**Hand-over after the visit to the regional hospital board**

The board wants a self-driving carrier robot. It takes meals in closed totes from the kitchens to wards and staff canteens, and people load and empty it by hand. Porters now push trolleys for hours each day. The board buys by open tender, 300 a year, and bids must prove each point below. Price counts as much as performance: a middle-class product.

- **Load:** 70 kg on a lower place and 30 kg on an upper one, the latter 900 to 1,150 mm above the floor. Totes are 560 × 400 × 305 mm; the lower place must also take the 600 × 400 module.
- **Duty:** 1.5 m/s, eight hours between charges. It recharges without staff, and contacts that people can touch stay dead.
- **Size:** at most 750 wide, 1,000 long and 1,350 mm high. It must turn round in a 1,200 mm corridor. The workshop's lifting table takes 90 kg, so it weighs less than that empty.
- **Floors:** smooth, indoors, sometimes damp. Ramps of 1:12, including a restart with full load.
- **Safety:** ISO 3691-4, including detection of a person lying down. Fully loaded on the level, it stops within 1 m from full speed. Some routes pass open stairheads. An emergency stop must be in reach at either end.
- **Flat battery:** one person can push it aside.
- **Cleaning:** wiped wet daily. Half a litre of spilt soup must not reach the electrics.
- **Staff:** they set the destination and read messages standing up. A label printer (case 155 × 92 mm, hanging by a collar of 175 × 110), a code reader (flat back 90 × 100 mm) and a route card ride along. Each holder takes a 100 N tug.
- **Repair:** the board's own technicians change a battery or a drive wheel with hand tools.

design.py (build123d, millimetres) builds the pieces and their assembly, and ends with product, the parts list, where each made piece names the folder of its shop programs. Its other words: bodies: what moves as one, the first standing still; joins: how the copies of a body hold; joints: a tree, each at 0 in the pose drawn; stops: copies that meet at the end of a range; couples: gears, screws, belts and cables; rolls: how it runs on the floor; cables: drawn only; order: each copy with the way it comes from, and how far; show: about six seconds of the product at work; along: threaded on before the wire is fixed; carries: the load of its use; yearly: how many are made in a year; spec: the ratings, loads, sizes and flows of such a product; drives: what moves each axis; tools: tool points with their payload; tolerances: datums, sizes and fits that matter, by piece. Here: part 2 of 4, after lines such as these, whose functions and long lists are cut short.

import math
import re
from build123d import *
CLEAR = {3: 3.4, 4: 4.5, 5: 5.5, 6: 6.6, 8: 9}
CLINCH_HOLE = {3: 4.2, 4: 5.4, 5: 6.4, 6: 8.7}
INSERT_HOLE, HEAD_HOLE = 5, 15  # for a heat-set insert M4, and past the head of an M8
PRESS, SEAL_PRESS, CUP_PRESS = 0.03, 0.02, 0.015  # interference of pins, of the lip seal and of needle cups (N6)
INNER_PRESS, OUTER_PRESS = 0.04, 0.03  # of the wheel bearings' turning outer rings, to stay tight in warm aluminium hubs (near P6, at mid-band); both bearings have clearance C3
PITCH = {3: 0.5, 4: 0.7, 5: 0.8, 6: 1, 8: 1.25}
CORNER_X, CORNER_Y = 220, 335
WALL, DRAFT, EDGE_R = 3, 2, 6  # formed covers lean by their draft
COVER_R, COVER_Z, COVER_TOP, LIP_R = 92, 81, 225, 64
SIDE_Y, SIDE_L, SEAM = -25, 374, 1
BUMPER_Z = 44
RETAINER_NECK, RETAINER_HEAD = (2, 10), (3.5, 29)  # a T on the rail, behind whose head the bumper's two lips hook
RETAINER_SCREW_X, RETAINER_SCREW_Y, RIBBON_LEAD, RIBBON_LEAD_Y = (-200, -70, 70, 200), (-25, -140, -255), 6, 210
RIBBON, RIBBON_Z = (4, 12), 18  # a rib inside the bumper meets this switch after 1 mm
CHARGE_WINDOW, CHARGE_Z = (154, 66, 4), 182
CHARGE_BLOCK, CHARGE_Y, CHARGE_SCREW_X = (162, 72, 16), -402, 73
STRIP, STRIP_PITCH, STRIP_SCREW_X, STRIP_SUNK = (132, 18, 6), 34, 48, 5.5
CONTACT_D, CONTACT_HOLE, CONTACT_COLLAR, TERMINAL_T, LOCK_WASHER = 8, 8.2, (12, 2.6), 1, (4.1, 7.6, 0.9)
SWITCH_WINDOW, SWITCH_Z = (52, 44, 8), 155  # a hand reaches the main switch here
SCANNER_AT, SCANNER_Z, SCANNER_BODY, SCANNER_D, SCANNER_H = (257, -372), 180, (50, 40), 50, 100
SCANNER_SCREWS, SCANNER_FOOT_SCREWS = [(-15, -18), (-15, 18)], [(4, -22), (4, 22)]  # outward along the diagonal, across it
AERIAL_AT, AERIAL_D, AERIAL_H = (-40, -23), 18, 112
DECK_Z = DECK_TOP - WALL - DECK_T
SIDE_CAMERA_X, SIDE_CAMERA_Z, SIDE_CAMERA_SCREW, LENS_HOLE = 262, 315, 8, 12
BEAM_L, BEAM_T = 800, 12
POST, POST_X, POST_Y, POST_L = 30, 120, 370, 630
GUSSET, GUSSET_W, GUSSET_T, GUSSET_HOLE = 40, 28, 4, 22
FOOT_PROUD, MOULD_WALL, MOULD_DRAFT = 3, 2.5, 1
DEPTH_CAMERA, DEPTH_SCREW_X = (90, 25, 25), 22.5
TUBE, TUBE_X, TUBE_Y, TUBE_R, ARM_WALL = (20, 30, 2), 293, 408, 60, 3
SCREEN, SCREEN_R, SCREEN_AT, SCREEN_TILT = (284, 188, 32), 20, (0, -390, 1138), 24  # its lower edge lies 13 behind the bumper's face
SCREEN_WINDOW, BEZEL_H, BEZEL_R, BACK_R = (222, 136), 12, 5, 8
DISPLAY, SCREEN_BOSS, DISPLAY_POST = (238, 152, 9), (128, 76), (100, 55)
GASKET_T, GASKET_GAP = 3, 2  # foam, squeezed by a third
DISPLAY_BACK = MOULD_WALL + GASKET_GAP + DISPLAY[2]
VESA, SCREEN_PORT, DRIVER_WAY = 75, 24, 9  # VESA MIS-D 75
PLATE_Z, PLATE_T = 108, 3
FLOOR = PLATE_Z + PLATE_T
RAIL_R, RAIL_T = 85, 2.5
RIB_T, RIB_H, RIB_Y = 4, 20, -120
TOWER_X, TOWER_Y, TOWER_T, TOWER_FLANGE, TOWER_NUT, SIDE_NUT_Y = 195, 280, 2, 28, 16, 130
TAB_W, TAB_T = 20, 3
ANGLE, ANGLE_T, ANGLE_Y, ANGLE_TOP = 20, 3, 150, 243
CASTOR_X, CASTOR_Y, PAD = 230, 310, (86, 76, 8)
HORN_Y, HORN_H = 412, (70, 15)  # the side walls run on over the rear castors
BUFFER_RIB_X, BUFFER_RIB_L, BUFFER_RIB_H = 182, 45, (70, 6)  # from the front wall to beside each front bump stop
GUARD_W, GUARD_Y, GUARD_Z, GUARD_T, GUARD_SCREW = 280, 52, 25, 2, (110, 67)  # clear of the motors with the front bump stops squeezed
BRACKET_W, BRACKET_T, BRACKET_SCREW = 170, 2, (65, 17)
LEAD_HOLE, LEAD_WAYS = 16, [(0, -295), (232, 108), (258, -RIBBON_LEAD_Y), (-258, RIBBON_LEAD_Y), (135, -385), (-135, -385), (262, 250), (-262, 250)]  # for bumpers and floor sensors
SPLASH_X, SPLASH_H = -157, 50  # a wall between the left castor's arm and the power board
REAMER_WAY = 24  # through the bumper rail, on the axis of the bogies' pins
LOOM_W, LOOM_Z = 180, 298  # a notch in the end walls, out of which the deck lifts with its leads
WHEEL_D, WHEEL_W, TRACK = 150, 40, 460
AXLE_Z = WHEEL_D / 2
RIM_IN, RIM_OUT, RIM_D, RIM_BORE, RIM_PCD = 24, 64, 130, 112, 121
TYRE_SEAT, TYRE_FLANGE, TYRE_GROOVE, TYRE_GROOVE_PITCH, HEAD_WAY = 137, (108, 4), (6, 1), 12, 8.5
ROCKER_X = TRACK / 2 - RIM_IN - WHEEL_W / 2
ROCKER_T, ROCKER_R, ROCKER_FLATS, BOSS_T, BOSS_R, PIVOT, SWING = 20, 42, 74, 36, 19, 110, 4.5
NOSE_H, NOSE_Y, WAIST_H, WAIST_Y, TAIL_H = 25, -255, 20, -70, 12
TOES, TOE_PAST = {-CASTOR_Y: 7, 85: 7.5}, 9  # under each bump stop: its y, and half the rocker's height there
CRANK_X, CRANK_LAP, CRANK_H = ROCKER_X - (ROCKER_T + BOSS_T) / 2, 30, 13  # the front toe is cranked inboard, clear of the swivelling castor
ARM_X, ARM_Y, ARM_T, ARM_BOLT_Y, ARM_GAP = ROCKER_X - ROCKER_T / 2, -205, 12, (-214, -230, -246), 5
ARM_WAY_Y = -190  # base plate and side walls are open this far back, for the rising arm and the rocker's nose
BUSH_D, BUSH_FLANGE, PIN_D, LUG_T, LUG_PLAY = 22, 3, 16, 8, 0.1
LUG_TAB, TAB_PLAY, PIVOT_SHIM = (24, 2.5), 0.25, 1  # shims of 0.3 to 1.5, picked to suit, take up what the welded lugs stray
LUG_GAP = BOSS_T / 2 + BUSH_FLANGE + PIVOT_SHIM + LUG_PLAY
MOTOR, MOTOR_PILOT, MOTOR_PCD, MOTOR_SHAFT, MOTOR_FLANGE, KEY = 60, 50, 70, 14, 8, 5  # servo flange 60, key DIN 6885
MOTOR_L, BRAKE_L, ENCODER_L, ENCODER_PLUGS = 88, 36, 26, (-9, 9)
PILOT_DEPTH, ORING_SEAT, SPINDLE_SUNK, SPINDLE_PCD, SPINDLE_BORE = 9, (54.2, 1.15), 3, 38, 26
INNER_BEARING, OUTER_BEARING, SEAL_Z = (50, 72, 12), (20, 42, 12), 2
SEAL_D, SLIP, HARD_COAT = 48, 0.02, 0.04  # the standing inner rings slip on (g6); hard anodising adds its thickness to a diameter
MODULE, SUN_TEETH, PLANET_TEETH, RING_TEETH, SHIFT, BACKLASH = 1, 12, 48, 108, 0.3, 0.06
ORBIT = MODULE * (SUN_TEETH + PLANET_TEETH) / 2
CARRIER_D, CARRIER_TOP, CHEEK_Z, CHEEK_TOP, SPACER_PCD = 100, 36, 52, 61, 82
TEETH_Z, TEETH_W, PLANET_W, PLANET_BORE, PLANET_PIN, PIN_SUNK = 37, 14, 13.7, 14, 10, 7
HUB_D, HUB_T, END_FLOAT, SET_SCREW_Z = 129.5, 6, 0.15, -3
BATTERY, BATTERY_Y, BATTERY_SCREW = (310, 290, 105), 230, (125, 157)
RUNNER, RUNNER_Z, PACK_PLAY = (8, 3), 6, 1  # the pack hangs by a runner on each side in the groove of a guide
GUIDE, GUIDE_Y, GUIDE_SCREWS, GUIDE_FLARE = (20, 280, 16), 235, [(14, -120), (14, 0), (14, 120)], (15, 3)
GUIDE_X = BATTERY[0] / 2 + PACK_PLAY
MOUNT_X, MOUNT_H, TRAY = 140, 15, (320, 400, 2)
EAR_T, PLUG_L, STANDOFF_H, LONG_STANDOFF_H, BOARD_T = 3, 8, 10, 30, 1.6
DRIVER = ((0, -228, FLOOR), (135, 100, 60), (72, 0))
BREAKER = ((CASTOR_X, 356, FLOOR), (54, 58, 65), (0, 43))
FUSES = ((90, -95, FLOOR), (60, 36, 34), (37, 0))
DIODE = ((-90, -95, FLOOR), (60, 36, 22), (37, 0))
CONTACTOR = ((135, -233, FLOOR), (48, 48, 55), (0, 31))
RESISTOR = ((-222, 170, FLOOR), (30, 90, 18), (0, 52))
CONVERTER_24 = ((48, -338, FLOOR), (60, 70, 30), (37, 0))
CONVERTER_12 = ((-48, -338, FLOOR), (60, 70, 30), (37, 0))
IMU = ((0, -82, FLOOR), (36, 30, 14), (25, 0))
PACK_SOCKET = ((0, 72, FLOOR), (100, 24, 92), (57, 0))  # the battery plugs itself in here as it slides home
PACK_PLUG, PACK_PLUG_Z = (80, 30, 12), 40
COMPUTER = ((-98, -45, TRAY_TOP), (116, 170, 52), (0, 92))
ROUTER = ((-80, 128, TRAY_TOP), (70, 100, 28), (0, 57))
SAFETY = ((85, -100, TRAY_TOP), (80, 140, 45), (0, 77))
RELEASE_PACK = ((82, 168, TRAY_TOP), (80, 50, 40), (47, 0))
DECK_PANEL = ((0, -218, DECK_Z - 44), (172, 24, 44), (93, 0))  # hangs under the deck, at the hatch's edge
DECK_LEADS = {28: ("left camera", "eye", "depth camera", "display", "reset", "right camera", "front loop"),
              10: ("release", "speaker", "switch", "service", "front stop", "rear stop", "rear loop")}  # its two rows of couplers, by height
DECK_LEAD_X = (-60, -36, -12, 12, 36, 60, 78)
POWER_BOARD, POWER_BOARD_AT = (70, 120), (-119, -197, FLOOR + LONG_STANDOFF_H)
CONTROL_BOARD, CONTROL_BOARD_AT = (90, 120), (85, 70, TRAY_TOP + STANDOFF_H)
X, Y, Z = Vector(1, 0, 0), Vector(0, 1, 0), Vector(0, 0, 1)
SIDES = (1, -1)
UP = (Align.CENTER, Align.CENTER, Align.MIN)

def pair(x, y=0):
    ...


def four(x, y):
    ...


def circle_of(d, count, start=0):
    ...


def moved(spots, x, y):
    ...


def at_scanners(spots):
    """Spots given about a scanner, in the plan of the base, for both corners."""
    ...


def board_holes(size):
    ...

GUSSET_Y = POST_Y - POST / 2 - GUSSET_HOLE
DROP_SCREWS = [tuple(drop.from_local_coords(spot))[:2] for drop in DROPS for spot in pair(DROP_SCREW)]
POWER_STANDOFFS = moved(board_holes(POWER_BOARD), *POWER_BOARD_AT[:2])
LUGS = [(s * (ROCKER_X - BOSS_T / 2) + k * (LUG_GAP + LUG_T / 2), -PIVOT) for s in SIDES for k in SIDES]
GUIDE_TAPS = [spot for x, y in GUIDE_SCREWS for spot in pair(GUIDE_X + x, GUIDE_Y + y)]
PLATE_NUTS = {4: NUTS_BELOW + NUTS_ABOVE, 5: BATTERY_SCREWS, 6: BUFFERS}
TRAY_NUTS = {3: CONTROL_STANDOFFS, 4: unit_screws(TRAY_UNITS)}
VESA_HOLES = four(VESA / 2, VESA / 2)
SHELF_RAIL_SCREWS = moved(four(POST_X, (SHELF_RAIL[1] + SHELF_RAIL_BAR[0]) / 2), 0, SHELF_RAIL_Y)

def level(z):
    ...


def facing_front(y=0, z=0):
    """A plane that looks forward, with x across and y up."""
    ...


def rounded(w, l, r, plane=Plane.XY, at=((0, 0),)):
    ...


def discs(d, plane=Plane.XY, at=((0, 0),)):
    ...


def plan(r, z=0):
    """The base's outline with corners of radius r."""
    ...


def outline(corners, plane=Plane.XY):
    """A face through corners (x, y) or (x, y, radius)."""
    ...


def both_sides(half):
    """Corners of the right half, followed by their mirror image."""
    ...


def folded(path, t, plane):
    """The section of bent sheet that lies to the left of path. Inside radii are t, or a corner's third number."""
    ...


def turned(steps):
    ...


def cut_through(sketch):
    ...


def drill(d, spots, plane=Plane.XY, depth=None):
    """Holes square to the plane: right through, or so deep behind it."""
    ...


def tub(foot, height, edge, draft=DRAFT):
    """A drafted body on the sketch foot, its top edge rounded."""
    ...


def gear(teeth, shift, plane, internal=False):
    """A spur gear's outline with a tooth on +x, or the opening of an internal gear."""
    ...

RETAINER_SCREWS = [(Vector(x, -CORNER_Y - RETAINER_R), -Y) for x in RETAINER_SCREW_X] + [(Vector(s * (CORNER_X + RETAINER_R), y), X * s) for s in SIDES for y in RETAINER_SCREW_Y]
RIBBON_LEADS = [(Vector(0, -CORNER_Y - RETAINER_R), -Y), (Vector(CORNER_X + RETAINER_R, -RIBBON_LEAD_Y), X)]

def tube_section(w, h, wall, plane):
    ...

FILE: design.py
def make_shelf_arm():
    with BuildPart() as arm:
        extrude(tube_section(POST, POST, ARM_WALL, Plane.XZ), TUBE_Y - TUBE[0] / 2, both=True)
        drill(CLEAR[8], [(0, s * POST_Y) for s in SIDES])
        drill(CLEAR[5], [(0, s * GUSSET_Y) for s in SIDES])
        extrude(discs(HEAD_HOLE, at=[(0, s * y) for y in (POST_Y, GUSSET_Y) for s in SIDES]), POST, mode=Mode.SUBTRACT)
        extrude(discs(3, at=[(0, y) for x, y in SHELF_RAIL_SCREWS if x > 0]), POST, mode=Mode.SUBTRACT)  # tapped for the rail
    return arm.part


def make_shelf_cross_tube():
    with BuildPart() as tube:
        extrude(tube_section(*TUBE, Plane.YZ), POST_X - POST / 2, both=True)
    return tube.part


# Screen housing: both halves are drawn from the parting, with their outside up

BACK_H = SCREEN[2] - BEZEL_H


def screen_body(height, edge, inset=0):
    return tub(rounded(SCREEN[0] - 2 * inset, SCREEN[1] - 2 * inset, SCREEN_R - inset), height - inset, edge - inset)


def pegs(spots, d0, z0, d1, z1):
    """Drafted rounds from diameter d0 at z0 up to d1 at z1."""
    return [Solid.make_cone(d0 / 2, d1 / 2, z1 - z0, Plane((x, y, z0))) for x, y in spots]


def make_screen_bezel():
    roof = BEZEL_H - MOULD_WALL
    with BuildPart() as bezel:
        add(screen_body(BEZEL_H, BEZEL_R))
        add(screen_body(BEZEL_H, BEZEL_R, MOULD_WALL), mode=Mode.SUBTRACT)
        loft([rounded(*SCREEN_WINDOW, 2, level(roof)), rounded(SCREEN_WINDOW[0] + 2, SCREEN_WINDOW[1] + 2, 3, level(BEZEL_H))], ruled=True, mode=Mode.SUBTRACT)
        add(pegs(four(*SCREEN_BOSS), 6, 0, 6.3, roof))
        add(pegs(four(*SCREEN_BOSS), 2.3, 0, 2.1, roof), mode=Mode.SUBTRACT)
    return bezel.part


def screw_wells():
    return pegs(four(*SCREEN_BOSS), 6.4, MOULD_WALL, 7, BACK_H)


def make_screen_back():
    roof, seat = BACK_H - MOULD_WALL, DISPLAY_BACK - BEZEL_H
    with BuildPart() as back:
        add(screen_body(BACK_H, BACK_R))
        add(screen_body(BACK_H, BACK_R, MOULD_WALL), mode=Mode.SUBTRACT)
        add(pegs(four(*SCREEN_BOSS), 10, 0, 10.6, roof + 0.5))
        add(screw_wells(), mode=Mode.SUBTRACT)
        drill(3.2, four(*SCREEN_BOSS))
        add(pegs(four(*DISPLAY_POST), 7, seat, 7.5, roof))  # they press the display onto its gasket
        add(pegs(four(*DISPLAY_POST), 4.6, seat, 4.2, roof), mode=Mode.SUBTRACT)
        add(pegs(VESA_HOLES, 9.6, BACK_H - 8, 10, roof))
        drill(INSERT_HOLE, VESA_HOLES)
        drill(SCREEN_PORT, [(0, 0)])
    return back.part


def make_display_gasket():
    with BuildPart() as gasket:
        extrude(rounded(*DISPLAY[:2], 3), GASKET_T)
        cut_through(rounded(SCREEN_WINDOW[0] + 1, SCREEN_WINDOW[1] + 1, 2))
    return gasket.part


# Frame


def make_base_plate():
    inner, mid, outer, tyre = ROCKER_X - ROCKER_T - 8, TOWER_X + 3, TRACK / 2 + 40, AXLE_Z + 9
    with BuildPart() as plate:
        extrude(plan(RAIL_R - RAIL_T), PLATE_T)
        rear = [(outer, tyre, 25), (mid, tyre, 5), (mid, 72, 5), (inner, 72, 5), (inner, 48, 8), (12, 48, 8)]
        drive = [(x, -y, r) for x, y, r in rear[::-1]] + rear
        for s in SIDES:
            for opening in (drive, arm_corners(ARM_GAP, ARM_WAY_Y)):
                cut_through(outline([(s * x, y, r) for x, y, r in opening]))
        cut_through(rounded(BATTERY[0] - 6, BATTERY[1] - 20, 20, at=[(0, BATTERY_Y + 4)]))
        cut_through(rounded(110, 76, 12, at=[DRIVER[0][:2]]))
        cut_through(rounded(44, 54, 10, at=[CONVERTER_24[0][:2], CONVERTER_12[0][:2]]))
        cut_through(rounded(54, 100, 20, at=[(238, 185)]))  # cooling air comes in here
        cut_through(rounded(40, 80, 15, at=pair(116, -323)))
        cut_through(rounded(LUG_T + TAB_PLAY, LUG_TAB[0] + TAB_PLAY, 0, at=LUGS))
        drill(CLEAR[5], at_scanners(SCANNER_FOOT_SCREWS))
        drill(LEAD_HOLE, LEAD_WAYS)
        drill(3, POWER_STANDOFFS + DROP_SCREWS)
        drill(4, GUIDE_TAPS)
        for x, y in pair(CASTOR_X, CASTOR_Y):
            drill(CLEAR[8], moved(four(CASTOR_HY / 2, CASTOR_HX / 2), x, y))
        for size, spots in PLATE_NUTS.items():
            drill(CLINCH_HOLE[size], spots)
    return plate.part


def make_pivot_rib():
    """Stands over the four lugs from wall to wall, and takes the moment of the overhung wheels."""
    with BuildPart() as rib:
        Box(2 * (TOWER_X - TOWER_T), RIB_T, RIB_H)
    return rib.part


def make_splash_wall():
    """Runs from the rib to the front wall."""
    front, back = TOWER_T + SEAM - TOWER_Y, RIB_Y - RIB_T / 2 - 4
    with BuildPart() as wall:
        extrude(outline([(front, 0), (back, 0), (back, SPLASH_H, 6), (front, SPLASH_H, 6)], Plane.YZ), TOWER_T / 2, both=True)
    return wall.part


def make_buffer_rib():
    """Carries the load of a front bump stop from the base plate into the front wall"""
    root, tip = BUFFER_RIB_H
    with BuildPart() as rib:
        extrude(outline([(0, 0), (0, root), (-tip, root, 2), (-BUFFER_RIB_L, tip, 2), (-BUFFER_RIB_L, 0)], Plane.YZ), TOWER_T / 2, both=True)
    return rib.part


def make_bumper_rail():
    """Bears 1.2 kN on a hand's breadth of the bumper. A long-series drill and reamer reach each pair of welded lugs through it, from their own side."""
    x, y, r = CORNER_X + RAIL_R, CORNER_Y + RAIL_R, RAIL_R - RAIL_T
    with BuildPart() as rail:
        extrude(folded([(-x, 0), (-x, -y, r), (x, -y, r), (x, 0)], RAIL_T, Plane.XY), FLOOR - BUMPER_Z)
        drill(REAMER_WAY, [(-PIVOT, AXLE_Z - BUMPER_Z)], Plane.YZ)
        for d, spots in ((RIBBON_LEAD, RIBBON_LEADS), (4, RETAINER_SCREWS)):
            for at, way in spots:
                drill(d, [(RIBBON_Z, 0)], Plane(at, Z, way), RETAINER_HEAD[0] + RAIL_T)
    return rail.part


def make_right_wall():
    h = DECK_Z - FLOOR
    with BuildPart() as wall:
        extrude(folded([(0, 0), (0, h), (-TOWER_FLANGE, h)], TOWER_T, Plane.XZ), TOWER_Y, both=True)
        extrude(outline([(TOWER_Y, 0), (HORN_Y, 0), (HORN_Y, HORN_H[1]), (TOWER_Y, HORN_H[0])], Plane.YZ), -TOWER_T)
        cut_through(rounded(150, 204, 25, Plane.YZ, [(-15, 0)]))  # the hub swings here
        cut_through(rounded(2 * (TOWER_Y + ARM_WAY_Y), 40, 10, Plane.YZ, [(-TOWER_Y, 0)]))  # and the castor's arm here
        cut_through(rounded(95, 60, 15, Plane.YZ, [(-210, 72)]))
        cut_through(rounded(130, 80, 15, Plane.YZ, [(165, 62)]))
        cut_through(rounded(50, 8, 3.5, Plane.YZ, [(70 * k, h - z) for k in range(-3, 4) for z in (20, 34, 48)]))  # warm air leaves behind the rim
        drill(CLINCH_HOLE[5], [(-TOWER_NUT, s * SIDE_NUT_Y) for s in SIDES])
    return wall.part


def make_left_wall():
    with BuildPart() as wall:
        add(make_right_wall())
        mirror(about=Plane.YZ, mode=Mode.REPLACE)
    return wall.part


def make_end_wall():
    h = DECK_Z - BEAM_T - FLOOR
    with BuildPart() as wall:
        extrude(folded([(0, 0), (0, h), (-TOWER_FLANGE, h)], TOWER_T, Plane.YZ), TOWER_X - TOWER_T, both=True)
        cut_through(rounded(BATTERY[0] + 8, 2 * BATTERY[2] + 10, 6, Plane.XZ))  # the battery slides through
        cut_through(rounded(2 * (GUIDE_X + GUIDE[0]) + 3, 2 * GUIDE[2] + 4, 2, Plane.XZ))
        cut_through(rounded(LOOM_W, 2 * (DECK_Z - LOOM_Z), 10, Plane.XZ, [(0, DECK_Z - FLOOR)]))
        drill(CLINCH_HOLE[5], pair(POST_X, -TOWER_NUT))
        drill(DRIVER_WAY, pair(CONTACTOR[0][0], -TOWER_NUT))  # over the contactor's front screw
    return wall.part


def make_cross_rail():
    with BuildPart() as rail:
        extrude(outline([(0, 0), (ANGLE, 0), (ANGLE, ANGLE_T), (ANGLE_T, ANGLE_T), (ANGLE_T, ANGLE), (0, ANGLE)], Plane.YZ), TOWER_X - TOWER_T, both=True)
        drill(CLINCH_HOLE[4], pair(MOUNT_X, ANGLE / 2))
    return rail.part


def make_cover_tab():
    h = COVER_TOP - WALL - FLOOR
    with BuildPart() as tab:
        extrude(folded([(8, h), (-17, h), (-17, 0), (3, 0)], TAB_T, Plane.XZ), TAB_W / 2, both=True)
        drill(CLINCH_HOLE[4], [(0, 0)], level(h), TAB_T)
    return tab.part


def make_castor_pad():
    with BuildPart() as pad:
        extrude(rounded(*PAD[:2], 8), PAD[2])
        drill(40, [(0, 0)])
        drill(8, four(CASTOR_HX / 2, CASTOR_HY / 2))
    return pad.part


def make_pivot_lug():
    top, tab = PLATE_Z - AXLE_Z, LUG_TAB[0] / 2
    with BuildPart() as lug:
        extrude(outline(both_sides([(18, -19, 14), (24, top), (tab, top), (tab, top + LUG_TAB[1])])), LUG_T)
        drill(PIN_D, [(0, 0)])
    return lug.part


GROOVE_DEPTH = RUNNER[0] - PACK_PLAY / 2


def guide_groove():
    """Flared at both ends, so that one piece serves on either side."""
    end, (lead, flare), low, high = GUIDE[1] / 2, GUIDE_FLARE, RUNNER_Z, RUNNER_Z + RUNNER[1] + PACK_PLAY / 2
    return outline(both_sides([(end - lead, low), (end, low - flare), (end + 5, low - flare), (end + 5, high + flare), (end, high + flare), (end - lead, high)]), Plane.YZ)


def make_pack_guide():
    with BuildPart() as guide:
        Box(*GUIDE, align=(Align.MIN, Align.CENTER, Align.MIN))
        extrude(guide_groove(), GROOVE_DEPTH, mode=Mode.SUBTRACT)
        drill(CLEAR[4], GUIDE_SCREWS)
    return guide.part


def make_belly_guard():
    low, edge = GUARD_Z + GUARD_T - PLATE_Z, GUARD_SCREW[1] + 9
    with BuildPart() as guard:
        extrude(folded(both_sides([(edge, 0), (GUARD_Y - GUARD_T, 0), (GUARD_Y - GUARD_T, low)]), GUARD_T, Plane.YZ), GUARD_W / 2, both=True)
        cut_through(rounded(8, 60, 3.5, at=[(24 * k, 0) for k in range(-5, 6)]))
        cut_through(rounded(16, 24, 4, at=four(PACK_SOCKET[2][0], edge)))  # clear of the pack socket's nuts
        drill(CLEAR[4], four(*GUARD_SCREW))
    return guard.part


def make_end_bracket():
    """Carries the charge block at the front and the depth camera at the rear."""
    face = facing_front(z=CHARGE_Z - FLOOR)
    with BuildPart() as bracket:
        extrude(folded([(0, CHARGE_Z - FLOOR + CHARGE_BLOCK[1] / 2), (0, 0), (25, 0)], BRACKET_T, Plane.YZ), BRACKET_W / 2, both=True)
        cut_through(rounded(30, 56, 5, face, pair(STRIP_SCREW_X)))
        drill(CLEAR[4], pair(CHARGE_SCREW_X), face)
        drill(CLEAR[3], pair(DEPTH_SCREW_X), face)
        drill(14, [(0, 0)], face)
        cut_through(rounded(62, 22, 8, face, pair(40, -47)))
        drill(CLEAR[4], pair(*BRACKET_SCREW))
    return bracket.part


def make_scanner_bracket():
    with BuildPart() as bracket:
        extrude(folded([(-6, FLOOR - SCANNER_Z), (22, FLOOR - SCANNER_Z), (22, 0), (-54, 0)], TAB_T, Plane.XZ), 33, both=True)
        fillet(bracket.edges().filter_by(Axis.Z).group_by(Axis.X)[0], 10)
        drill(CLEAR[4], SCANNER_SCREWS, depth=TAB_T)
        drill(CLEAR[6], [AERIAL_AT], depth=TAB_T)
        drill(CLINCH_HOLE[5], SCANNER_FOOT_SCREWS, level(FLOOR - SCANNER_Z + TAB_T), TAB_T)
    return bracket.part


def make_electronics_tray():
    with BuildPart() as tray:
        extrude(rounded(*TRAY[:2], 12), TRAY[2])
        cut_through(rounded(44, 110, 15, at=[(0, -125), (0, 0), (0, 125)]))  # cable ways
        for at, (w, l, _), _ in (COMPUTER, ROUTER, SAFETY):  # air reaches their undersides
            cut_through(rounded(w - 30, l - 24, 12, at=[at[:2]]))
        drill(CLEAR[4], four(MOUNT_X, ANGLE_Y))
        for size, spots in TRAY_NUTS.items():
            drill(CLINCH_HOLE[size], spots)
    return tray.part


def bare_board(size):
    with BuildPart() as board:
        Box(*size, BOARD_T, align=UP)
        drill(3.2, board_holes(size))
    return board.part


def make_control_board():
    return bare_board(CONTROL_BOARD)


def make_power_board():
    return bare_board(POWER_BOARD)


# Bogie and geared wheel: the rocker carries the drive wheel behind its pivot and a castor ahead of it


def above_and_below(upper):
    return outline(upper + [(c[0], -c[1], *c[2:]) for c in upper[::-1]])


def front_tip():
    """Steps down under the front bump stop."""
    (y, half), _ = TOES.items()
    return [(y - TOE_PAST, half, 2), (y + 15, half, 9), (y + 21, CRANK_H, 3)]


def rocker_outline():
    _, (rear, rear_h) = TOES.items()
    upper = [*front_tip(), (NOSE_Y - 6, CRANK_H, 9), (NOSE_Y, NOSE_H, 2), (ARM_Y + 3, NOSE_H, 9), (ARM_Y + 18, WAIST_H, 20),
             (WAIST_Y, WAIST_H, 40), (-ROCKER_R / 2, ROCKER_R - 7), (0, TAIL_H), (rear - 21, TAIL_H, 3), (rear - 15, rear_h, 9), (rear + TOE_PAST, rear_h, 2)]
    with BuildSketch() as side:
        Circle(ROCKER_R)
        add(above_and_below(upper))
        fillet([v for v in side.vertices() if abs(v.X) < ROCKER_R], 9)
        Rectangle(3 * CASTOR_Y, ROCKER_FLATS, mode=Mode.INTERSECT)  # flats for the vise
    return side.sketch


def front_toe():
    return above_and_below([*front_tip(), (NOSE_Y + CRANK_LAP, CRANK_H, 5)])


def castor_relief():
    """What is cleared outboard of the front toe."""
    return rounded(CASTOR_D, 2 * NOSE_H + 16, 0, at=[(NOSE_Y - CASTOR_D / 2, 0)])


def arm_corners(gap=0, back=ARM_Y):
    """The right castor's arm in the plan of the base, grown by gap."""
    inner, left, right = ARM_X - 12 - gap, CASTOR_X - 34 - gap, CASTOR_X + 35 + gap
    step, front = NOSE_Y - gap, -CASTOR_Y - 40 - gap
    return [(inner, back, 4 + gap), (left + 6 + 1.4 * gap, back, 15), (right, step + 1.4 * gap - 14, 30), (right, front, 9 + gap), (left, front, 8 + gap), (left, step, 10 - gap), (inner, step, 4 + gap)]


def make_castor_arm():
    """Turned over, it is the left one."""
    with BuildPart() as arm:
        extrude(outline(arm_corners()), ARM_T / 2, both=True)
        drill(40, [(CASTOR_X, -CASTOR_Y)])
        drill(8, moved(four(CASTOR_HY / 2, CASTOR_HX / 2), CASTOR_X, -CASTOR_Y) + [(ARM_X, y) for y in ARM_BOLT_Y])
    return arm.part


def make_rocker():
    inboard = level(-ROCKER_T)
    with BuildPart() as rocker:
        extrude(rocker_outline(), -ROCKER_T)
        extrude(discs(2 * BOSS_R, at=[(-PIVOT, 0)]), -BOSS_T)
        extrude(front_toe(), -BOSS_T)
        extrude(castor_relief(), -ROCKER_T, mode=Mode.SUBTRACT)
        drill(BUSH_D, [(-PIVOT, 0)])
        drill(SPINDLE_BORE, [(0, 0)])
        drill(SEAL_D, [(0, 0)], depth=SPINDLE_SUNK)
        extrude(discs(MOTOR_PILOT, inboard), PILOT_DEPTH, mode=Mode.SUBTRACT)
        extrude(discs(ORING_SEAT[0], inboard), ORING_SEAT[1], mode=Mode.SUBTRACT)
        mouths = rocker.edges().filter_by(GeomType.CIRCLE)
        chamfer([e for e in mouths if math.isclose(e.radius, BUSH_D / 2) or math.isclose(e.radius, SEAL_D / 2) and e.arc_center.Z > -1], 0.4)
        drill(CLEAR[5], circle_of(SPINDLE_PCD, 6))
        drill(5, circle_of(MOTOR_PCD, 4, 45))
        drill(CLEAR[8], [(y, -ROCKER_T / 2) for y in ARM_BOLT_Y], Plane.XZ)
    return rocker.part


CLIP_Z, CLIP_GROOVE = LUG_GAP + LUG_T + PIVOT_SHIM, (15.2, 1.1)  # DIN 471 16 x 1
PIN_END, PIN_FIT = CLIP_Z + 4, PIN_D - 0.03


def pivot_pin_steps(d=PIN_FIT):
    half = [(d, CLIP_Z), (CLIP_GROOVE[0], CLIP_Z), (CLIP_GROOVE[0], CLIP_Z + CLIP_GROOVE[1]), (d, CLIP_Z + CLIP_GROOVE[1]), (d, PIN_END, 0.8), (0, PIN_END)]
    return [(s[0], -s[1], *s[2:]) for s in half[::-1]] + half


def make_pivot_pin():
    with BuildPart() as pin:
        revolve(turned(pivot_pin_steps()))
    return pin.part


PLANET_SPOTS, SPACER_SPOTS, HUB_SCREWS = circle_of(2 * ORBIT, 3), circle_of(SPACER_PCD, 3, 60), circle_of(RIM_PCD, 6)
TYRE_SCREWS = circle_of(RIM_PCD, 6, 30)
TRACK_D, SEAT_D, STUB_D, RING_D = SEAL_D - SLIP - HARD_COAT, INNER_BEARING[0] - SLIP, OUTER_BEARING[0] - SLIP, RIM_D - 0.06  # the large bearing passes freely over the seal's track
SPINDLE_TAP, RIM_TAP = (12, 16), (10, 13)  # depths of thread and drill
CARRIER = [(SPINDLE_BORE, -SPINDLE_SUNK, 0.5), (TRACK_D, -SPINDLE_SUNK, 1), (TRACK_D, SEAL_Z + 8.5), (SEAT_D, SEAL_Z + 10), (SEAT_D, RIM_IN), (55, RIM_IN), (55, RIM_IN + 2),
           (CARRIER_D, RIM_IN + 2, 0.5), (CARRIER_D, CARRIER_TOP, 0.5), (SPINDLE_BORE, CARRIER_TOP, 0.5)]
CHEEK = [(0, CHEEK_Z), (CARRIER_D, CHEEK_Z, 0.5), (CARRIER_D, CHEEK_TOP, 0.5), (25, CHEEK_TOP), (25, RIM_OUT), (STUB_D, RIM_OUT),
         (STUB_D, RIM_OUT + OUTER_BEARING[2], 0.8), (0, RIM_OUT + OUTER_BEARING[2])]
SPACER = [(CLEAR[6], 0), (14, 0), (14, CHEEK_Z - CARRIER_TOP, 0.3), (CLEAR[6], CHEEK_Z - CARRIER_TOP)]
RING_TIP = MODULE * (RING_TEETH - 2 * SHIFT - 2)
RING = [(RIM_BORE, RIM_IN, 0.5), (RING_D, RIM_IN, 0.5), (RING_D, RIM_OUT, 0.5), (RIM_BORE, RIM_OUT, 0.5), (RIM_BORE, TEETH_Z + TEETH_W),
        (RING_TIP - 0.2, TEETH_Z + TEETH_W), (RING_TIP - 0.2, TEETH_Z), (RIM_BORE, TEETH_Z)]
SPIGOT, SPIGOT_BORE, SPIGOT_L = RIM_BORE - 0.1, CARRIER_D + 4, 3

INNER_SEAT, OUTER_SEAT, SEAL_SEAT = INNER_BEARING[1] - INNER_PRESS, OUTER_BEARING[1] - OUTER_PRESS, INNER_BEARING[1] - SEAL_PRESS
INNER_HUB = [(SEAL_SEAT, SEAL_Z - 0.5, 0.5), (82, SEAL_Z - 0.5, 0.5), (82, RIM_IN - HUB_T), (HUB_D, RIM_IN - HUB_T, 0.5), (HUB_D, RIM_IN), (SPIGOT, RIM_IN),
             (SPIGOT, RIM_IN + SPIGOT_L, 0.5), (SPIGOT_BORE, RIM_IN + SPIGOT_L), (SPIGOT_BORE, RIM_IN), (INNER_SEAT, RIM_IN, 0.5),
             (INNER_SEAT, RIM_IN - INNER_BEARING[2]), (67, RIM_IN - INNER_BEARING[2]), (67, SEAL_Z + 8), (SEAL_SEAT, SEAL_Z + 8)]
HUB_END = RIM_OUT + OUTER_BEARING[2] + 5
OUTER_HUB = [(0, HUB_END - 3), (36, HUB_END - 3), (36, HUB_END - 5 + END_FLOAT), (OUTER_SEAT, HUB_END - 5 + END_FLOAT), (OUTER_SEAT, RIM_OUT + 1.5, 0.5), (SPIGOT_BORE, RIM_OUT + 1.5),
             (SPIGOT_BORE, RIM_OUT - SPIGOT_L), (SPIGOT, RIM_OUT - SPIGOT_L, 0.5), (SPIGOT, RIM_OUT), (HUB_D, RIM_OUT), (HUB_D, RIM_OUT + HUB_T, 0.5),
             (52, RIM_OUT + HUB_T), (52, HUB_END, 1), (0, HUB_END)]
TYRE_END = RIM_OUT + HUB_T + TYRE_FLANGE[1]
TYRE_RIM = [(RIM_D, RIM_IN, 1), (TYRE_SEAT, RIM_IN), (TYRE_SEAT, TYRE_END, 0.5), (TYRE_FLANGE[0], TYRE_END), (TYRE_FLANGE[0], RIM_OUT + HUB_T), (RIM_D, RIM_OUT + HUB_T)]
TYRE_GROOVE_Z = [RIM_IN + WHEEL_W / 2 + k * TYRE_GROOVE_PITCH for k in (-1, 0, 1)]
SUN_Z, SUN_SLEEVE, SUN_BORE_END, SUN_NECK_Z, SUN_LEAD, KEYWAY_END, KEYWAY_TO = -14, 24, 12, 19, 1, 8, MOTOR_SHAFT / 2 + 2.3
SUN_TIP, PLANET_TIP = MODULE * (SUN_TEETH + 2 * SHIFT + 2), MODULE * (PLANET_TEETH - 2 * SHIFT + 2)
SUN_SHANK = [(0, SUN_BORE_END), (MOTOR_SHAFT, SUN_BORE_END), (MOTOR_SHAFT, SUN_Z, 0.5), (SUN_SLEEVE, SUN_Z, 0.5), (SUN_SLEEVE, SUN_NECK_Z, 0.5), (14, SUN_NECK_Z), (10, SUN_NECK_Z + 2), (10, TEETH_Z)]


def blind_taps(size, spots, plane, depths):
    drill(size, spots, plane, depths[0])
    drill(size - PITCH[size], spots, plane, depths[1])


def make_planet_carrier():
    with BuildPart() as carrier:
        revolve(turned(CARRIER))
        drill(PLANET_PIN - PRESS, PLANET_SPOTS, level(CARRIER_TOP), PIN_SUNK + 0.5)
        drill(PLANET_PIN - 0.2, PLANET_SPOTS, level(CARRIER_TOP), PIN_SUNK + 1.2)
        drill(6, SPACER_SPOTS)
        blind_taps(5, circle_of(SPINDLE_PCD, 6), Plane((0, 0, -SPINDLE_SUNK), X, -Z), SPINDLE_TAP)
    return carrier.part


def make_carrier_cheek():
    with BuildPart() as cheek:
        revolve(turned(CHEEK))
        drill(PLANET_PIN + 0.03, PLANET_SPOTS)
        drill(CLEAR[6], SPACER_SPOTS)
    return cheek.part


def make_carrier_spacer():
    with BuildPart() as spacer:
        revolve(turned(SPACER))
    return spacer.part


def make_sun_pinion():
    end = TEETH_Z + TEETH_W
    with BuildPart() as sun:
        revolve(turned([*SUN_SHANK, (0, TEETH_Z)]))
        extrude(gear(SUN_TEETH, SHIFT, level(TEETH_Z)), TEETH_W)
        revolve(turned([(SUN_TIP - 2 * SUN_LEAD, end), (SUN_TIP + 2 * SUN_LEAD, end - 2 * SUN_LEAD), (SUN_TIP + 2 * SUN_LEAD, end)]), mode=Mode.SUBTRACT)  # leads it into the planets
        with Locations((0, 0, SUN_Z)):
            Box(KEYWAY_TO, KEY, KEYWAY_END - SUN_Z, align=(Align.MIN, Align.CENTER, Align.MIN), mode=Mode.SUBTRACT)
        drill(KEY + 1, [(0, KEYWAY_END)], Plane.YZ.offset(SUN_SLEEVE / 2), SUN_SLEEVE / 2)  # the keyway's tool runs out here
        drill(4, [(0, SET_SCREW_Z)], Plane.YZ, SUN_SLEEVE)
    return sun.part


def make_planet_gear():
    with BuildPart() as planet:
        extrude(gear(PLANET_TEETH, -SHIFT, Plane.XY), PLANET_W)
        drill(PLANET_BORE - CUP_PRESS, [(0, 0)])
        chamfer([e for e in planet.edges().filter_by(GeomType.CIRCLE) if e.is_closed], 0.4)
    return planet.part


def make_ring_gear():
    with BuildPart() as ring:
        revolve(turned(RING))
        extrude(gear(RING_TEETH, -SHIFT, level(RIM_IN), internal=True), WHEEL_W, mode=Mode.SUBTRACT)
        blind_taps(4, HUB_SCREWS + TYRE_SCREWS, level(RIM_OUT), RIM_TAP)
        blind_taps(4, HUB_SCREWS, Plane((0, 0, RIM_IN), X, -Z), RIM_TAP)
    return ring.part


def tyre_keys():
    width, depth = TYRE_GROOVE
    return rounded(depth, width, 0, Plane.XZ, [((TYRE_SEAT - depth) / 2, z) for z in TYRE_GROOVE_Z])


def make_tyre_rim():
    """Slides over the closed gearbox and comes off with its tread by six screws; the heads of the hub's screws clock it."""
    with BuildPart() as rim:
        revolve(turned(TYRE_RIM))
        revolve(tyre_keys(), mode=Mode.SUBTRACT)
        drill(CLEAR[4], TYRE_SCREWS)
        drill(HEAD_WAY, HUB_SCREWS)
    return rim.part


def make_tread():
    shoulder = WHEEL_D / 2 - 0.4  # the crown is also its draft
    with BuildPart() as tread:
        revolve(outline([(TYRE_SEAT / 2, RIM_IN), (shoulder, RIM_IN, 3), (WHEEL_D / 2, RIM_IN + WHEEL_W / 2), (shoulder, RIM_OUT, 3), (TYRE_SEAT / 2, RIM_OUT)], Plane.XZ))
        revolve(tyre_keys())
    return tread.part


def make_inner_hub():
    with BuildPart() as hub:
        revolve(turned(INNER_HUB))
        drill(CLEAR[4], HUB_SCREWS)
    return hub.part


def make_outer_hub():
    with BuildPart() as hub:
        revolve(turned(OUTER_HUB))
        drill(CLEAR[4], HUB_SCREWS + TYRE_SCREWS)
    return hub.part


# Standard parts

HEADS = {"ISO4762": {5: (8.5, 5, 4), 8: (13, 8, 6)}, "ISO10642": {3: (6.72, 1.86, 2), 4: (8.96, 2.48, 2.5), 5: (11.2, 3.1, 3)},
         "ISO7380": {3: (5.7, 1.65, 2), 4: (7.6, 2.2, 2.5), 5: (9.5, 2.75, 3), 6: (10.5, 3.3, 4), 8: (14, 4.4, 5)}, "TAPPING": {2.9: (5.5, 2.4, 2)}}  # diameter, height, key


def hexagon(flats, plane=Plane.XY):
    with BuildSketch(plane) as sketch:
        RegularPolygon(flats / 2, 6, major_radius=False)
    return sketch.sketch


def make_screw(standard, d, length):
    head, high, key = HEADS[standard][d]
    top, tip = high * (standard != "ISO10642"), [(0, -length), (d / 2 - 0.4, -length), (d / 2, 0.4 - length)]
    shapes = {"ISO10642": [(d / 2, -high), (head / 2, 0)], "ISO4762": [(d / 2, 0), (head / 2, 0), (head / 2, high, d / 10)]}
    dome = [(d / 2, 0), (head / 2, 0), (head / 2, 0.2 * high), (0.33 * head, high, 0.6 * high)]
    with BuildPart() as screw:
        revolve(outline([*tip, *shapes.get(standard, dome), (0, top)], Plane.XZ))
        extrude(hexagon(key, level(top)), -0.55 * high, mode=Mode.SUBTRACT)
    return screw.part


def make_set_screw():
    with BuildPart() as screw:
        revolve(turned([(0, 0), (4, 0), (4, -5, 0.5), (0, -5)]))
        extrude(hexagon(2), -2, mode=Mode.SUBTRACT)
    return screw.part


def make_nut(d, flats, high):
    with BuildPart() as nut:
        extrude(hexagon(flats), high)
        drill(d, [(0, 0)])
    return nut.part


def make_round(steps):
    with BuildPart() as piece:
        revolve(turned(steps))
    return piece.part


def make_ring(bore, d, width):
    return make_round([(bore, 0), (d, 0), (d, width), (bore, width)])


def make_clinch_nut(d):
    body, high = {3: (6.3, 1.5), 4: (7.9, 2), 5: (8.7, 2), 6: (11, 4)}[d]
    return make_round([(d, -0.9), (CLINCH_HOLE[d], -0.9), (CLINCH_HOLE[d], 0), (body, 0), (body, high), (d, high)])


def make_inner_ring(bore, _, width):
    return make_round([(bore, 0, 0.6), (bore + 7, 0), (bore + 7, width), (bore, width, 0.6)])


def make_outer_ring(bore, d, width):
    """With its balls and both seals."""
    return make_round([(bore + 7.1, 0.3), (d - 6, 0.3), (d - 6, 0), (d, 0, 0.6), (d, width, 0.6), (d - 6, width), (d - 6, width - 0.3), (bore + 7.1, width - 0.3)])


NEEDLE_L, NEEDLE_D, NEEDLE_COUNT, NEEDLE_WALL = 12, 1.5, 18, 0.5


def make_needle_cup():
    with BuildPart() as cup:
        Cylinder(PLANET_BORE / 2, NEEDLE_L)
        fillet(cup.edges().filter_by(GeomType.CIRCLE), 0.8 * NEEDLE_WALL)
        Cylinder(PLANET_BORE / 2 - NEEDLE_WALL, NEEDLE_L - 2 * NEEDLE_WALL, mode=Mode.SUBTRACT)
        drill(PLANET_PIN + 0.4 * NEEDLE_D, [(0, 0)])  # the lips keep the cage in
    return cup.part


def make_needles():
    middle, room = (PLANET_PIN + NEEDLE_D) / 2, NEEDLE_L - 2 * NEEDLE_WALL
    with BuildPart() as needles:
        Cylinder(middle + 0.25 * NEEDLE_D, room - 0.2)
        Cylinder(middle - 0.2 * NEEDLE_D, room, mode=Mode.SUBTRACT)
        with PolarLocations(middle, NEEDLE_COUNT):
            Cylinder(NEEDLE_D / 2 - 0.01, room - 1.2)
    return needles.part


def make_buffer_stud():
    return make_round([(0, 18), (6, 18, 0.6), (6, 0), (23, 0), (23, -2), (0, -2)])


def make_buffer():
    with BuildPart() as buffer:
        revolve(outline([(0, -2), (11.5, -2), (11.5, 0), (12.5, 0), (10.5, -10, 1.5), (0, -10)], Plane.XZ))
    return buffer.part


def make_push_in_grommet(d, panel):
    """For thick plate: a barb in place of the second flange."""
    return make_round([(d - 6, 2.2), (d + 7, 2.2, 1), (d + 7, 0), (d, 0), (d, -panel), (d + 3, -panel), (d - 1, -panel - 2.7), (d - 6, -panel - 2.7)])


def make_shaft_seal():
    return make_round([(70.5, 0), (72, 0.8), (72, 7.2), (70.5, 8), (66, 8), (66, 2.2), (52.8, 2.2), (52.8, 4.5), (54.5, 5.3), (52.8, 7.6), (51.7, 7.6), (TRACK_D, 5.8), (51.3, 2.2), (51.5, 0)])


def make_o_ring():
    with BuildPart() as ring:
        Torus((MOTOR_PILOT + 1.5) / 2, 0.75)
    return ring.part


def make_bush():
    return make_round([(PIN_D, -13, 0.4), (BUSH_D, -13, 0.4), (BUSH_D, 0), (28, 0), (28, BUSH_FLANGE, 0.4), (PIN_D, BUSH_FLANGE, 0.4)])


def make_circlip():
    with BuildPart() as clip:
        with BuildSketch():
            with Locations((0, 0.4)):
                Circle(9.4)
            with Locations(*pair(3.3, -8.6)):
                Circle(2.1)
                Circle(0.85, mode=Mode.SUBTRACT)
            Circle(CLIP_GROOVE[0] / 2, mode=Mode.SUBTRACT)
            Rectangle(3.3, 15, align=(Align.CENTER, Align.MAX), mode=Mode.SUBTRACT)
        extrude(amount=1)
    return clip.part


def make_standoff(high):
    with BuildPart() as standoff:
        revolve(turned([(0, 0), (6.49, 0, 0.44), (6.49, high, 0.44), (0, high)]))
        extrude(hexagon(5.5, Plane.XY.rotated((0, 0, 30))), high, mode=Mode.INTERSECT)
        revolve(turned([(0, 0), (2.35, 0), (2.35, -0.75), (3, -0.75), (3, -6, 0.3), (0, -6)]))
        drill(3, [(0, 0)], level(high), 6)
    return standoff.part


def make_slot_nut():
    """Two corners of head and neck are round, so that it turns a quarter and stops."""
    turning = lambda w, l: outline([(w, l, 3.51), (-w, l), (-w, -l, 3.51), (w, -l)])
    with BuildPart() as nut:
        extrude(outline(both_sides([(6.2, -4.2), (8, -2.4), (8, 0)]), Plane.YZ), 3.9, both=True)
        extrude(turning(3.9, 8), -4.2, mode=Mode.INTERSECT)
        extrude(turning(3.9, 3.9), 1.6)
        drill(5, [(0, 0)])
    return nut.part


def make_gusset():
    with BuildPart() as gusset:
        extrude(outline([(0, 0), (GUSSET, 0), (GUSSET, GUSSET_T + 1), (GUSSET_T + 1, GUSSET), (0, GUSSET)], Plane.YZ), GUSSET_W / 2, both=True)
        extrude(rounded(GUSSET_W - 6, 2 * GUSSET, 0, level(GUSSET_T), [(0, GUSSET + GUSSET_T)]), GUSSET, mode=Mode.SUBTRACT)
        drill(CLEAR[5], [(0, GUSSET_HOLE)])
        drill(CLEAR[5], [(0, GUSSET_HOLE)], Plane.XZ)
    return gusset.part


def make_ring_terminal():
    with BuildPart() as terminal:
        Cylinder(4.75, TERMINAL_T, align=UP)
        extrude(rounded(4, 5, 0, at=[(5.5, 0)]), TERMINAL_T)
        extrude(discs(6.4, at=[(9, 0)]), 16)  # the barrel is bent up
        drill(4.3, [(0, 0)])
    return terminal.part


CASTOR_D = 75  # wheel diameter
CASTOR_W = 25  # tread width
CASTOR_H = 100  # total height, floor to plate top
CASTOR_PL = 77  # plate length
CASTOR_PW = 67  # plate width
CASTOR_PT = 2.5  # plate thickness
CASTOR_HX = 61.5  # bolt holes apart, along the plate's length
CASTOR_HY = 51.5  # bolt holes apart, along its width
CASTOR_HOLE = 8.2  # bolt hole
CASTOR_OFF = 30  # axle behind the swivel axis
CASTOR_HUB = 32  # hub length, between the fork's legs
CASTOR_AXLE = 8  # axle bolt
CASTOR_T = 2.5  # fork sheet thickness
CASTOR_RACE = 50  # diameter of the swivel bearing
CASTOR_RH = 9  # height of the swivel bearing


def make_castor_plate():
    with BuildPart() as plate:
        with Locations((0, 0, -CASTOR_PT / 2)):
            Box(CASTOR_PL, CASTOR_PW, CASTOR_PT)
        fillet(plate.edges().filter_by(Axis.Z), 2.5 * CASTOR_PT)
        with GridLocations(CASTOR_HX, CASTOR_HY, 2, 2):
            Hole(CASTOR_HOLE / 2)
        with Locations((0, 0, -CASTOR_PT)):  # upper ball race
            Cone(0.36 * CASTOR_RACE, 0.46 * CASTOR_RACE, 0.45 * CASTOR_RH, rotation=(180, 0, 0), align=(Align.CENTER, Align.CENTER, Align.MIN))
        floor = CASTOR_PT + CASTOR_RH + CASTOR_T
        with Locations((0, 0, -floor / 2 - 0.2)):  # king pin, riveted under the fork
            Cylinder(CASTOR_AXLE / 2 + 1, floor + 0.4 - CASTOR_PT)
        with Locations((0, 0, -floor - 0.2)):
            Cone(0.8 * CASTOR_AXLE + 1, 0.6 * CASTOR_AXLE, 0.3 * CASTOR_AXLE, rotation=(180, 0, 0), align=(Align.CENTER, Align.CENTER, Align.MIN))
        Cylinder(0.8 * CASTOR_AXLE, CASTOR_PT, mode=Mode.SUBTRACT)  # the pin's head lies sunk in the plate
    return plate.part


def make_castor_fork():
    top, axle = -CASTOR_PT - CASTOR_RH, CASTOR_D / 2 - CASTOR_H
    with BuildPart() as fork:
        with BuildSketch(Plane.YZ):  # bent sheet: a crown and two legs
            with Locations((0, top - CASTOR_H)):
                RectangleRounded(CASTOR_HUB + 2 * CASTOR_T, 2 * CASTOR_H, 2.5 * CASTOR_T)
                RectangleRounded(CASTOR_HUB, 2 * CASTOR_H - 2 * CASTOR_T, 1.5 * CASTOR_T, mode=Mode.SUBTRACT)
        extrude(amount=2 * CASTOR_D, both=True)
        with BuildSketch(Plane.XZ):  # outline from the side
            with Locations((-CASTOR_OFF, axle)):
                Circle(1.3 * CASTOR_AXLE)
            with Locations((0, top - CASTOR_RH / 2)):
                Rectangle(CASTOR_RACE, CASTOR_RH)
            make_hull()
        extrude(amount=CASTOR_D, both=True, mode=Mode.INTERSECT)
        with Locations((0, 0, top)):  # lower ball race
            Cone(CASTOR_RACE / 2, 0.46 * CASTOR_RACE, 0.5 * CASTOR_RH, align=(Align.CENTER, Align.CENTER, Align.MIN))
        with Locations((0, 0, top)):
            Cylinder(CASTOR_AXLE / 2 + 1.1, 3 * CASTOR_RH, mode=Mode.SUBTRACT)
        with Locations(Location((-CASTOR_OFF, 0, axle), (90, 0, 0))):
            Cylinder(CASTOR_AXLE / 2, CASTOR_HUB + 2 * CASTOR_T + 1.6 * CASTOR_AXLE)
        for side in (-1, 1):  # bolt head and nut
            with BuildSketch(Plane((-CASTOR_OFF, side * (CASTOR_HUB / 2 + CASTOR_T), axle), (1, 0, 0), (0, side, 0))):
                RegularPolygon(0.8 * CASTOR_AXLE, 6, major_radius=False)
            extrude(amount=0.65 * CASTOR_AXLE)
    return fork.part


def make_castor_wheel():
    """Its hub holds a sealed 608 ball bearing between two spacers"""
    with BuildPart() as wheel:
        with Locations(Location((-CASTOR_OFF, 0, CASTOR_D / 2 - CASTOR_H), (90, 0, 0))):
            Cylinder(CASTOR_D / 2, CASTOR_W)
        fillet(wheel.edges().filter_by(GeomType.CIRCLE), 0.16 * CASTOR_W)
        for side in (-1, 1):
            with Locations(Location((-CASTOR_OFF, side * CASTOR_W / 2, CASTOR_D / 2 - CASTOR_H), (90, 0, 0))):
                Cylinder(0.38 * CASTOR_D, 0.06 * CASTOR_W, mode=Mode.SUBTRACT)  # the rim lies in from the tread
                Cylinder(0.33 * CASTOR_D, 0.6 * CASTOR_W, mode=Mode.SUBTRACT)
        with Locations(Location((-CASTOR_OFF, 0, CASTOR_D / 2 - CASTOR_H), (90, 0, 0))):
            Cylinder(0.9 * CASTOR_AXLE + 2, CASTOR_HUB - 0.4)
            Cylinder(CASTOR_AXLE / 2 + 0.1, 2 * CASTOR_HUB, mode=Mode.SUBTRACT)
    return wheel.part


STOP_COLLAR, STOP_RISE, STOP_DEEP, STOP_BLOCK = 29.5, 39, 47, (10, 38)
STOP_TERMINAL, LOOP_TERMINAL = (Vector(STOP_BLOCK[1] / 2 - 6, -s * STOP_BLOCK[0], 8 - STOP_DEEP) for s in SIDES)


def make_stop_body():
    with BuildPart() as body:
        revolve(outline([(0, -13), (11, -13), (11, 0), (STOP_COLLAR / 2, 0), (STOP_COLLAR / 2, 11, 1.2), (9.17, 11), (9.17, 5), (0, 5)], Plane.XZ))
    return body.part


def make_stop_head():
    with BuildPart() as head:
        revolve(outline([(0, 10.2), (9.02, 10.2), (9.02, 20), (20, 20, 1.5), (20, STOP_RISE, 9.5), (0, STOP_RISE)], Plane.XZ))
        with BuildSketch(level(STOP_RISE)):  # arrows that show the way to turn
            for a, spot in zip((0, 120, 240), circle_of(15.2, 3)):
                SlotArc(CenterArc((0, 0), 7.6, a, 60), 1.4)
                with Locations(spot):
                    RegularPolygon(2.8, 3, rotation=a + 30)
        extrude(amount=-0.7, mode=Mode.SUBTRACT)
    return head.part


def make_stop_nut():
    with BuildPart() as nut:
        extrude(discs(29, level(-BUTTON_PANEL)), -6)
        drill(2.9, circle_of(29, 12))
        drill(22, [(0, 0)])
    return nut.part


def make_stop_contacts():
    """Three opening contacts: one for each channel of the safety controller, and one in the loop that feeds the brake release."""
    w, l = STOP_BLOCK
    blocks = [(0, 0), *pair(w)]
    screws, ends = ([(x, s * y) for x, _ in blocks for s in SIDES] for y in (l / 2 - 5, l / 2))
    with BuildPart() as contacts:
        extrude(rounded(3 * w + 1, STOP_COLLAR, 2, level(-13)), -6)
        extrude(rounded(w - 0.3, l, 0, level(-19), blocks), 19 - STOP_DEEP)
        extrude(rounded(4.5, 12, 0, level(8 - STOP_DEEP), ends), 2.25, both=True, mode=Mode.SUBTRACT)  # the wires go in at the blocks' ends
        extrude(discs(6.5, level(-STOP_DEEP), screws), 3, mode=Mode.SUBTRACT)
        extrude(discs(5.5, level(1 - STOP_DEEP), screws), 2.4)
        extrude(rounded(5.5, 1, 0, level(1 - STOP_DEEP), screws), 0.8, mode=Mode.SUBTRACT)
    return contacts.part


BUTTON_DEEP, BUTTON_PANEL = 26, 2
BUTTON_TERMINAL = Z * -(BUTTON_DEEP + PLUG_L)


def make_button_body():
    with BuildPart() as body:
        revolve(turned([(0, -BUTTON_DEEP), (14, -BUTTON_DEEP), (14, -15), (16, -15), (16, 0), (18, 0), (18, 2, 0.8), (12.2, 2), (12.2, -3.1), (0, -3.1)]))
        extrude(outline([(-5, -4), (5, -4), (5, 2), (3, 4), (-5, 4)], level(-BUTTON_DEEP)), -PLUG_L)  # keyed plug
    return body.part


def make_button_cap():
    with BuildPart() as cap:
        revolve(outline([(0, -0.5), (6, -0.5), (6, 2.3, 0.25), (0, 2.3)], Plane.XZ))
    return cap.part


def make_button_nut():
    with BuildPart() as nut:
        extrude(hexagon(18, level(-BUTTON_PANEL)), -3)
        drill(16.08, [(0, 0)])
    return nut.part


# Units as sold. Each lead ends in a keyed plug, drawn in its socket: the way it faces, and its place on that face

PLUGS = {
    PACK_SOCKET: {"+": (-Y, 40, 50), "-": (-Y, 10, 50), "charge +": (-Y, -12, 76), "charge -": (-Y, -40, 76), "bus": (Z, 0, 0), "switch": (Z, -30, 0), "shutdown": (Z, 30, 0)},
    BREAKER: {"in +": (-Y, 18, 20), "in -": (-Y, 0, 20), "charge in": (-Y, -18, 20), "+": (-Y, 18, 50), "-": (-Y, 0, 50), "charge": (-Y, -18, 50)},
    FUSES: {"board in": (Z, 20, -9), "board": (Z, -20, -9), "charge in": (Z, 20, 9), "charge": (Z, -20, 9)},
    DIODE: {"in": (Z, 18, 0), "out": (Z, -18, 0)},
    CONTACTOR: {"in": (Z, -17, 12), "aux": (Y, -15, 46), "out": (-Y, -15, 46), "coil": (Z, 12, 12), "pre-charge": (Z, -12, -12), "mirror": (Z, 12, -12)},
    DRIVER: {"resistor": (-X, 44, 46), "left motor": (Y, -30, 28), "right motor": (Y, 30, 28), "-": (X, 42, 40), "aux": (X, 24, 40), "+": (-Y, 50, 46), "logic": (-Y, 20, 46),
             "left encoder": (Y, -29, 46), "bus": (Y, -9, 46), "quick stop": (Y, 9, 46), "STO": (Y, 0, 28), "right encoder": (Y, 29, 46)},
    RESISTOR: {"in": (Z, 0, 25)},
    CONVERTER_24: {"in": (Z, -14, 18), "out": (Z, 14, 18), "logic": (Z, -20, -4)},
    CONVERTER_12: {"in": (Z, -14, 18), "out": (Z, 14, 18)},
    IMU: {"out": (Z, 0, 0)},
    COMPUTER: {"supply": (X, -60, 14), "safety": (X, -35, 38), "right camera": (X, 0, 38), "board": (X, 35, 38), "router": (X, 65, 14),
               "display": (-Y, 44, 38), "depth camera": (-Y, 24, 38), "eye": (-Y, 44, 18), "speaker": (-Y, 24, 18), "service": (-Y, -24, 38),
               "rear camera": (Y, 44, 42), "left camera": (Y, -40, 30)},
    ROUTER: {"in": (X, -30, 14), "front aerial": (X, 0, 14), "rear aerial": (X, 30, 14), "front scanner": (Z, 0, -20), "rear scanner": (Z, 0, 20)},
    RELEASE_PACK: {"charge": (Z, -10, 0), "out": (Z, 10, 0)},
    DECK_PANEL: {name + side: (way, x, z) for z, row in DECK_LEADS.items() for x, name in zip(DECK_LEAD_X, row) for side, way in (("", Y), (" up", -Y))},
    SAFETY: {"supply": (-X, -56, 12), "coil": (-X, -40, 12), "quick stop": (-X, -24, 12), "front scanner": (-X, -8, 12), "front bumper": (-X, 8, 12), "left bumper": (-X, 24, 12),
             "computer": (-X, 56, 34), "front stop": (-Y, -26, 34), "reset": (-Y, 20, 34), "board": (Y, -22, 34), "rear stop": (X, 58, 34),
             "right bumper": (X, -30, 12), "rear scanner": (X, 20, 12), "rear bumper": (X, 45, 12), "pre-charge": (-Y, -26, 14), "released": (Z, -22, 50),
             "right floor": (-Y, 20, 14), "left floor": (-X, 40, 12), "right speed": (Z, 0, 20), "left speed": (Z, -22, 20),
             "rear right floor": (X, 62, 12), "rear left floor": (-X, 56, 12), "STO": (-X, -8, 34), "mirror": (X, -56, 34)},
}


def plug_seat(unit, name):
    (w, l, h), (way, a, b) = unit[1], PLUGS[unit][name]
    return Plane((a, b, h) if way.Z else (way.X * w / 2, a, b) if way.X else (a, way.Y * l / 2, b), Y if way.X else X, way)


def add_plug(seat):
    extrude(outline([(-6, -6), (6, -6), (6, 3), (3, 6), (-6, 6)], seat), PLUG_L)


def make_unit(unit, fins=0, hung=False):
    _, (w, l, h), (x, y) = unit
    ears = level((h - EAR_T) * hung)
    with BuildPart() as case:
        extrude(rounded(w, l, 3), h)
        extrude(rounded(2 * x + 10, l - 8, 2, ears) if x else rounded(w - 8, 2 * y + 10, 2, ears), EAR_T)
        drill(5, [(x, y), (-x, -y)])
        if fins:
            extrude(rounded(4, l, 0, level(h), [(8 * (k - (fins - 1) / 2), 0) for k in range(fins)]), -6, mode=Mode.SUBTRACT)
        for name in PLUGS[unit]:
            add_plug(plug_seat(unit, name))
    return case.part


def make_breaker():
    with BuildPart() as breaker:
        add(make_unit(BREAKER))
        extrude(rounded(40, 8, 2, facing_front(BREAKER[1][1] / 2, SWITCH_Z - FLOOR)), -22)  # the tied levers of its three poles
        drill(9, [(0, BREAKER[2][1])], level(BREAKER[1][2]), 40)  # for a padlock, and the driver of the screw below
    return breaker.part


def make_pack_socket():
    w, h, depth = PACK_PLUG
    mouth = facing_front(PACK_SOCKET[1][1] / 2, PACK_PLUG_Z)
    with BuildPart() as socket:
        add(make_unit(PACK_SOCKET))
        extrude(rounded(w + 1, h + 1, 4.5, mouth), depth - 1, mode=Mode.SUBTRACT)
        extrude(rounded(w + 9, h + 9, 8.5, mouth), 4, taper=45, mode=Mode.SUBTRACT)
    return socket.part


def make_battery():
    w, l, h = BATTERY
    side, grip = w / 2 + RUNNER[0], facing_front(l / 2, h / 2 + 3)
    with BuildPart() as battery:
        extrude(rounded(w, l, 5, level(PACK_PLAY)), h - PACK_PLAY)
        extrude(outline(both_sides([(w / 2, 6 - l / 2), (side, 30 - l / 2), (side, l / 2 - 6)]), level(RUNNER_Z)), RUNNER[1])
        extrude(rounded(40, 28, 3, at=pair(BATTERY_SCREW[0], BATTERY_SCREW[1] - 4)), EAR_T)
        drill(CLEAR[5], pair(*BATTERY_SCREW))
        extrude(rounded(*PACK_PLUG[:2], 4, facing_front(-l / 2, PACK_PLUG_Z)), PACK_PLUG[2])
        extrude(rounded(120, 84, 12, grip), 48, mode=Mode.SUBTRACT)  # a recess for the hand, with a bar across it
        extrude(discs(16, Plane.YZ, [(l / 2 - 9, grip.origin.Z)]), 60, both=True)
    return battery.part


def motor_section(z, length, plugs=(0,)):
    """A length of the motor's case with its plugs; the corners leave room for the flange screws."""
    with BuildPart() as section:
        extrude(rounded(MOTOR, MOTOR, 0, level(z)), -length)
        cut_through(rounded(20, 20, 5, at=four(MOTOR / 2 - 1, MOTOR / 2 - 1)))
        for x in plugs:
            add_plug(Plane((x, MOTOR / 2, z - length + 13), X, Y))
    return section.part


def make_motor_case():
    with BuildPart() as case:
        extrude(rounded(MOTOR, MOTOR, 5), -MOTOR_FLANGE)
        revolve(turned([(0, 0), (MOTOR_PILOT - 0.02, 0), (MOTOR_PILOT - 0.02, 3, 0.4), (0, 3)]))
        drill(CLEAR[5], circle_of(MOTOR_PCD, 4, 45))
        add(motor_section(-MOTOR_FLANGE, MOTOR_L - MOTOR_FLANGE))
        drill(MOTOR_SHAFT + 0.06, [(0, 0)])
        drill(31, [(0, 0)], level(-17.9), 52.2)
    return case.part


def make_motor_rotor():
    with BuildPart() as rotor:
        d = MOTOR_SHAFT - 0.01
        revolve(turned([(0, 30), (d, 30, 0.5), (d, -18), (30, -18), (30, -70), (d, -70), (d, 0.2 - MOTOR_L), (0, 0.2 - MOTOR_L)]))
        extrude(rounded(KEY - 0.02, 20, 2.4, Plane.YZ, [(0, 17)]), MOTOR_SHAFT / 2 + 2)
    return rotor.part


def make_scanner():
    w, h = SCANNER_BODY
    with BuildPart() as scanner:
        extrude(rounded(w, w, 6), h)
        revolve(turned([(0, h), (SCANNER_D, h), (SCANNER_D, h + 14), (44, h + 20), (41, h + 22), (44, SCANNER_H - 5), (44, SCANNER_H, 2), (0, SCANNER_H)]))
        extrude(discs(4, at=SCANNER_SCREWS), 8, mode=Mode.SUBTRACT)
        for seat in SCANNER_PLUGS.values():
            add_plug(seat)
    return scanner.part


SCANNER_PLUGS = {name: Plane((-SCANNER_BODY[0] / 2, 10, z), Y, -X) for name, z in (("stop", 10), ("data", 26))}


def make_aerial():
    return make_round([(0, -12), (6, -12), (6, 0), (AERIAL_D, 0), (AERIAL_D, 70), (14, AERIAL_H, 3), (0, AERIAL_H)])


def make_depth_camera():
    w, h, t = DEPTH_CAMERA
    with BuildPart() as camera:
        extrude(rounded(w, h, 12), t)
        drill(9, [(-32, 0), (-12, 0), (18, 0), (33, 0)], level(t), 1)
        extrude(discs(3, at=pair(DEPTH_SCREW_X)), 7, mode=Mode.SUBTRACT)
        extrude(rounded(9, 3.4, 1.5), 1, mode=Mode.SUBTRACT)  # USB-C
    return camera.part


def make_eye_camera():
    with BuildPart() as camera:
        extrude(rounded(26, 26, 2), -16)
        revolve(turned([(0, 0), (LENS_HOLE - 0.6, 0), (LENS_HOLE - 0.6, 5, 1), (0, 5)]))
        add_plug(Plane((0, 0, -16), X, -Z))
    return camera.part
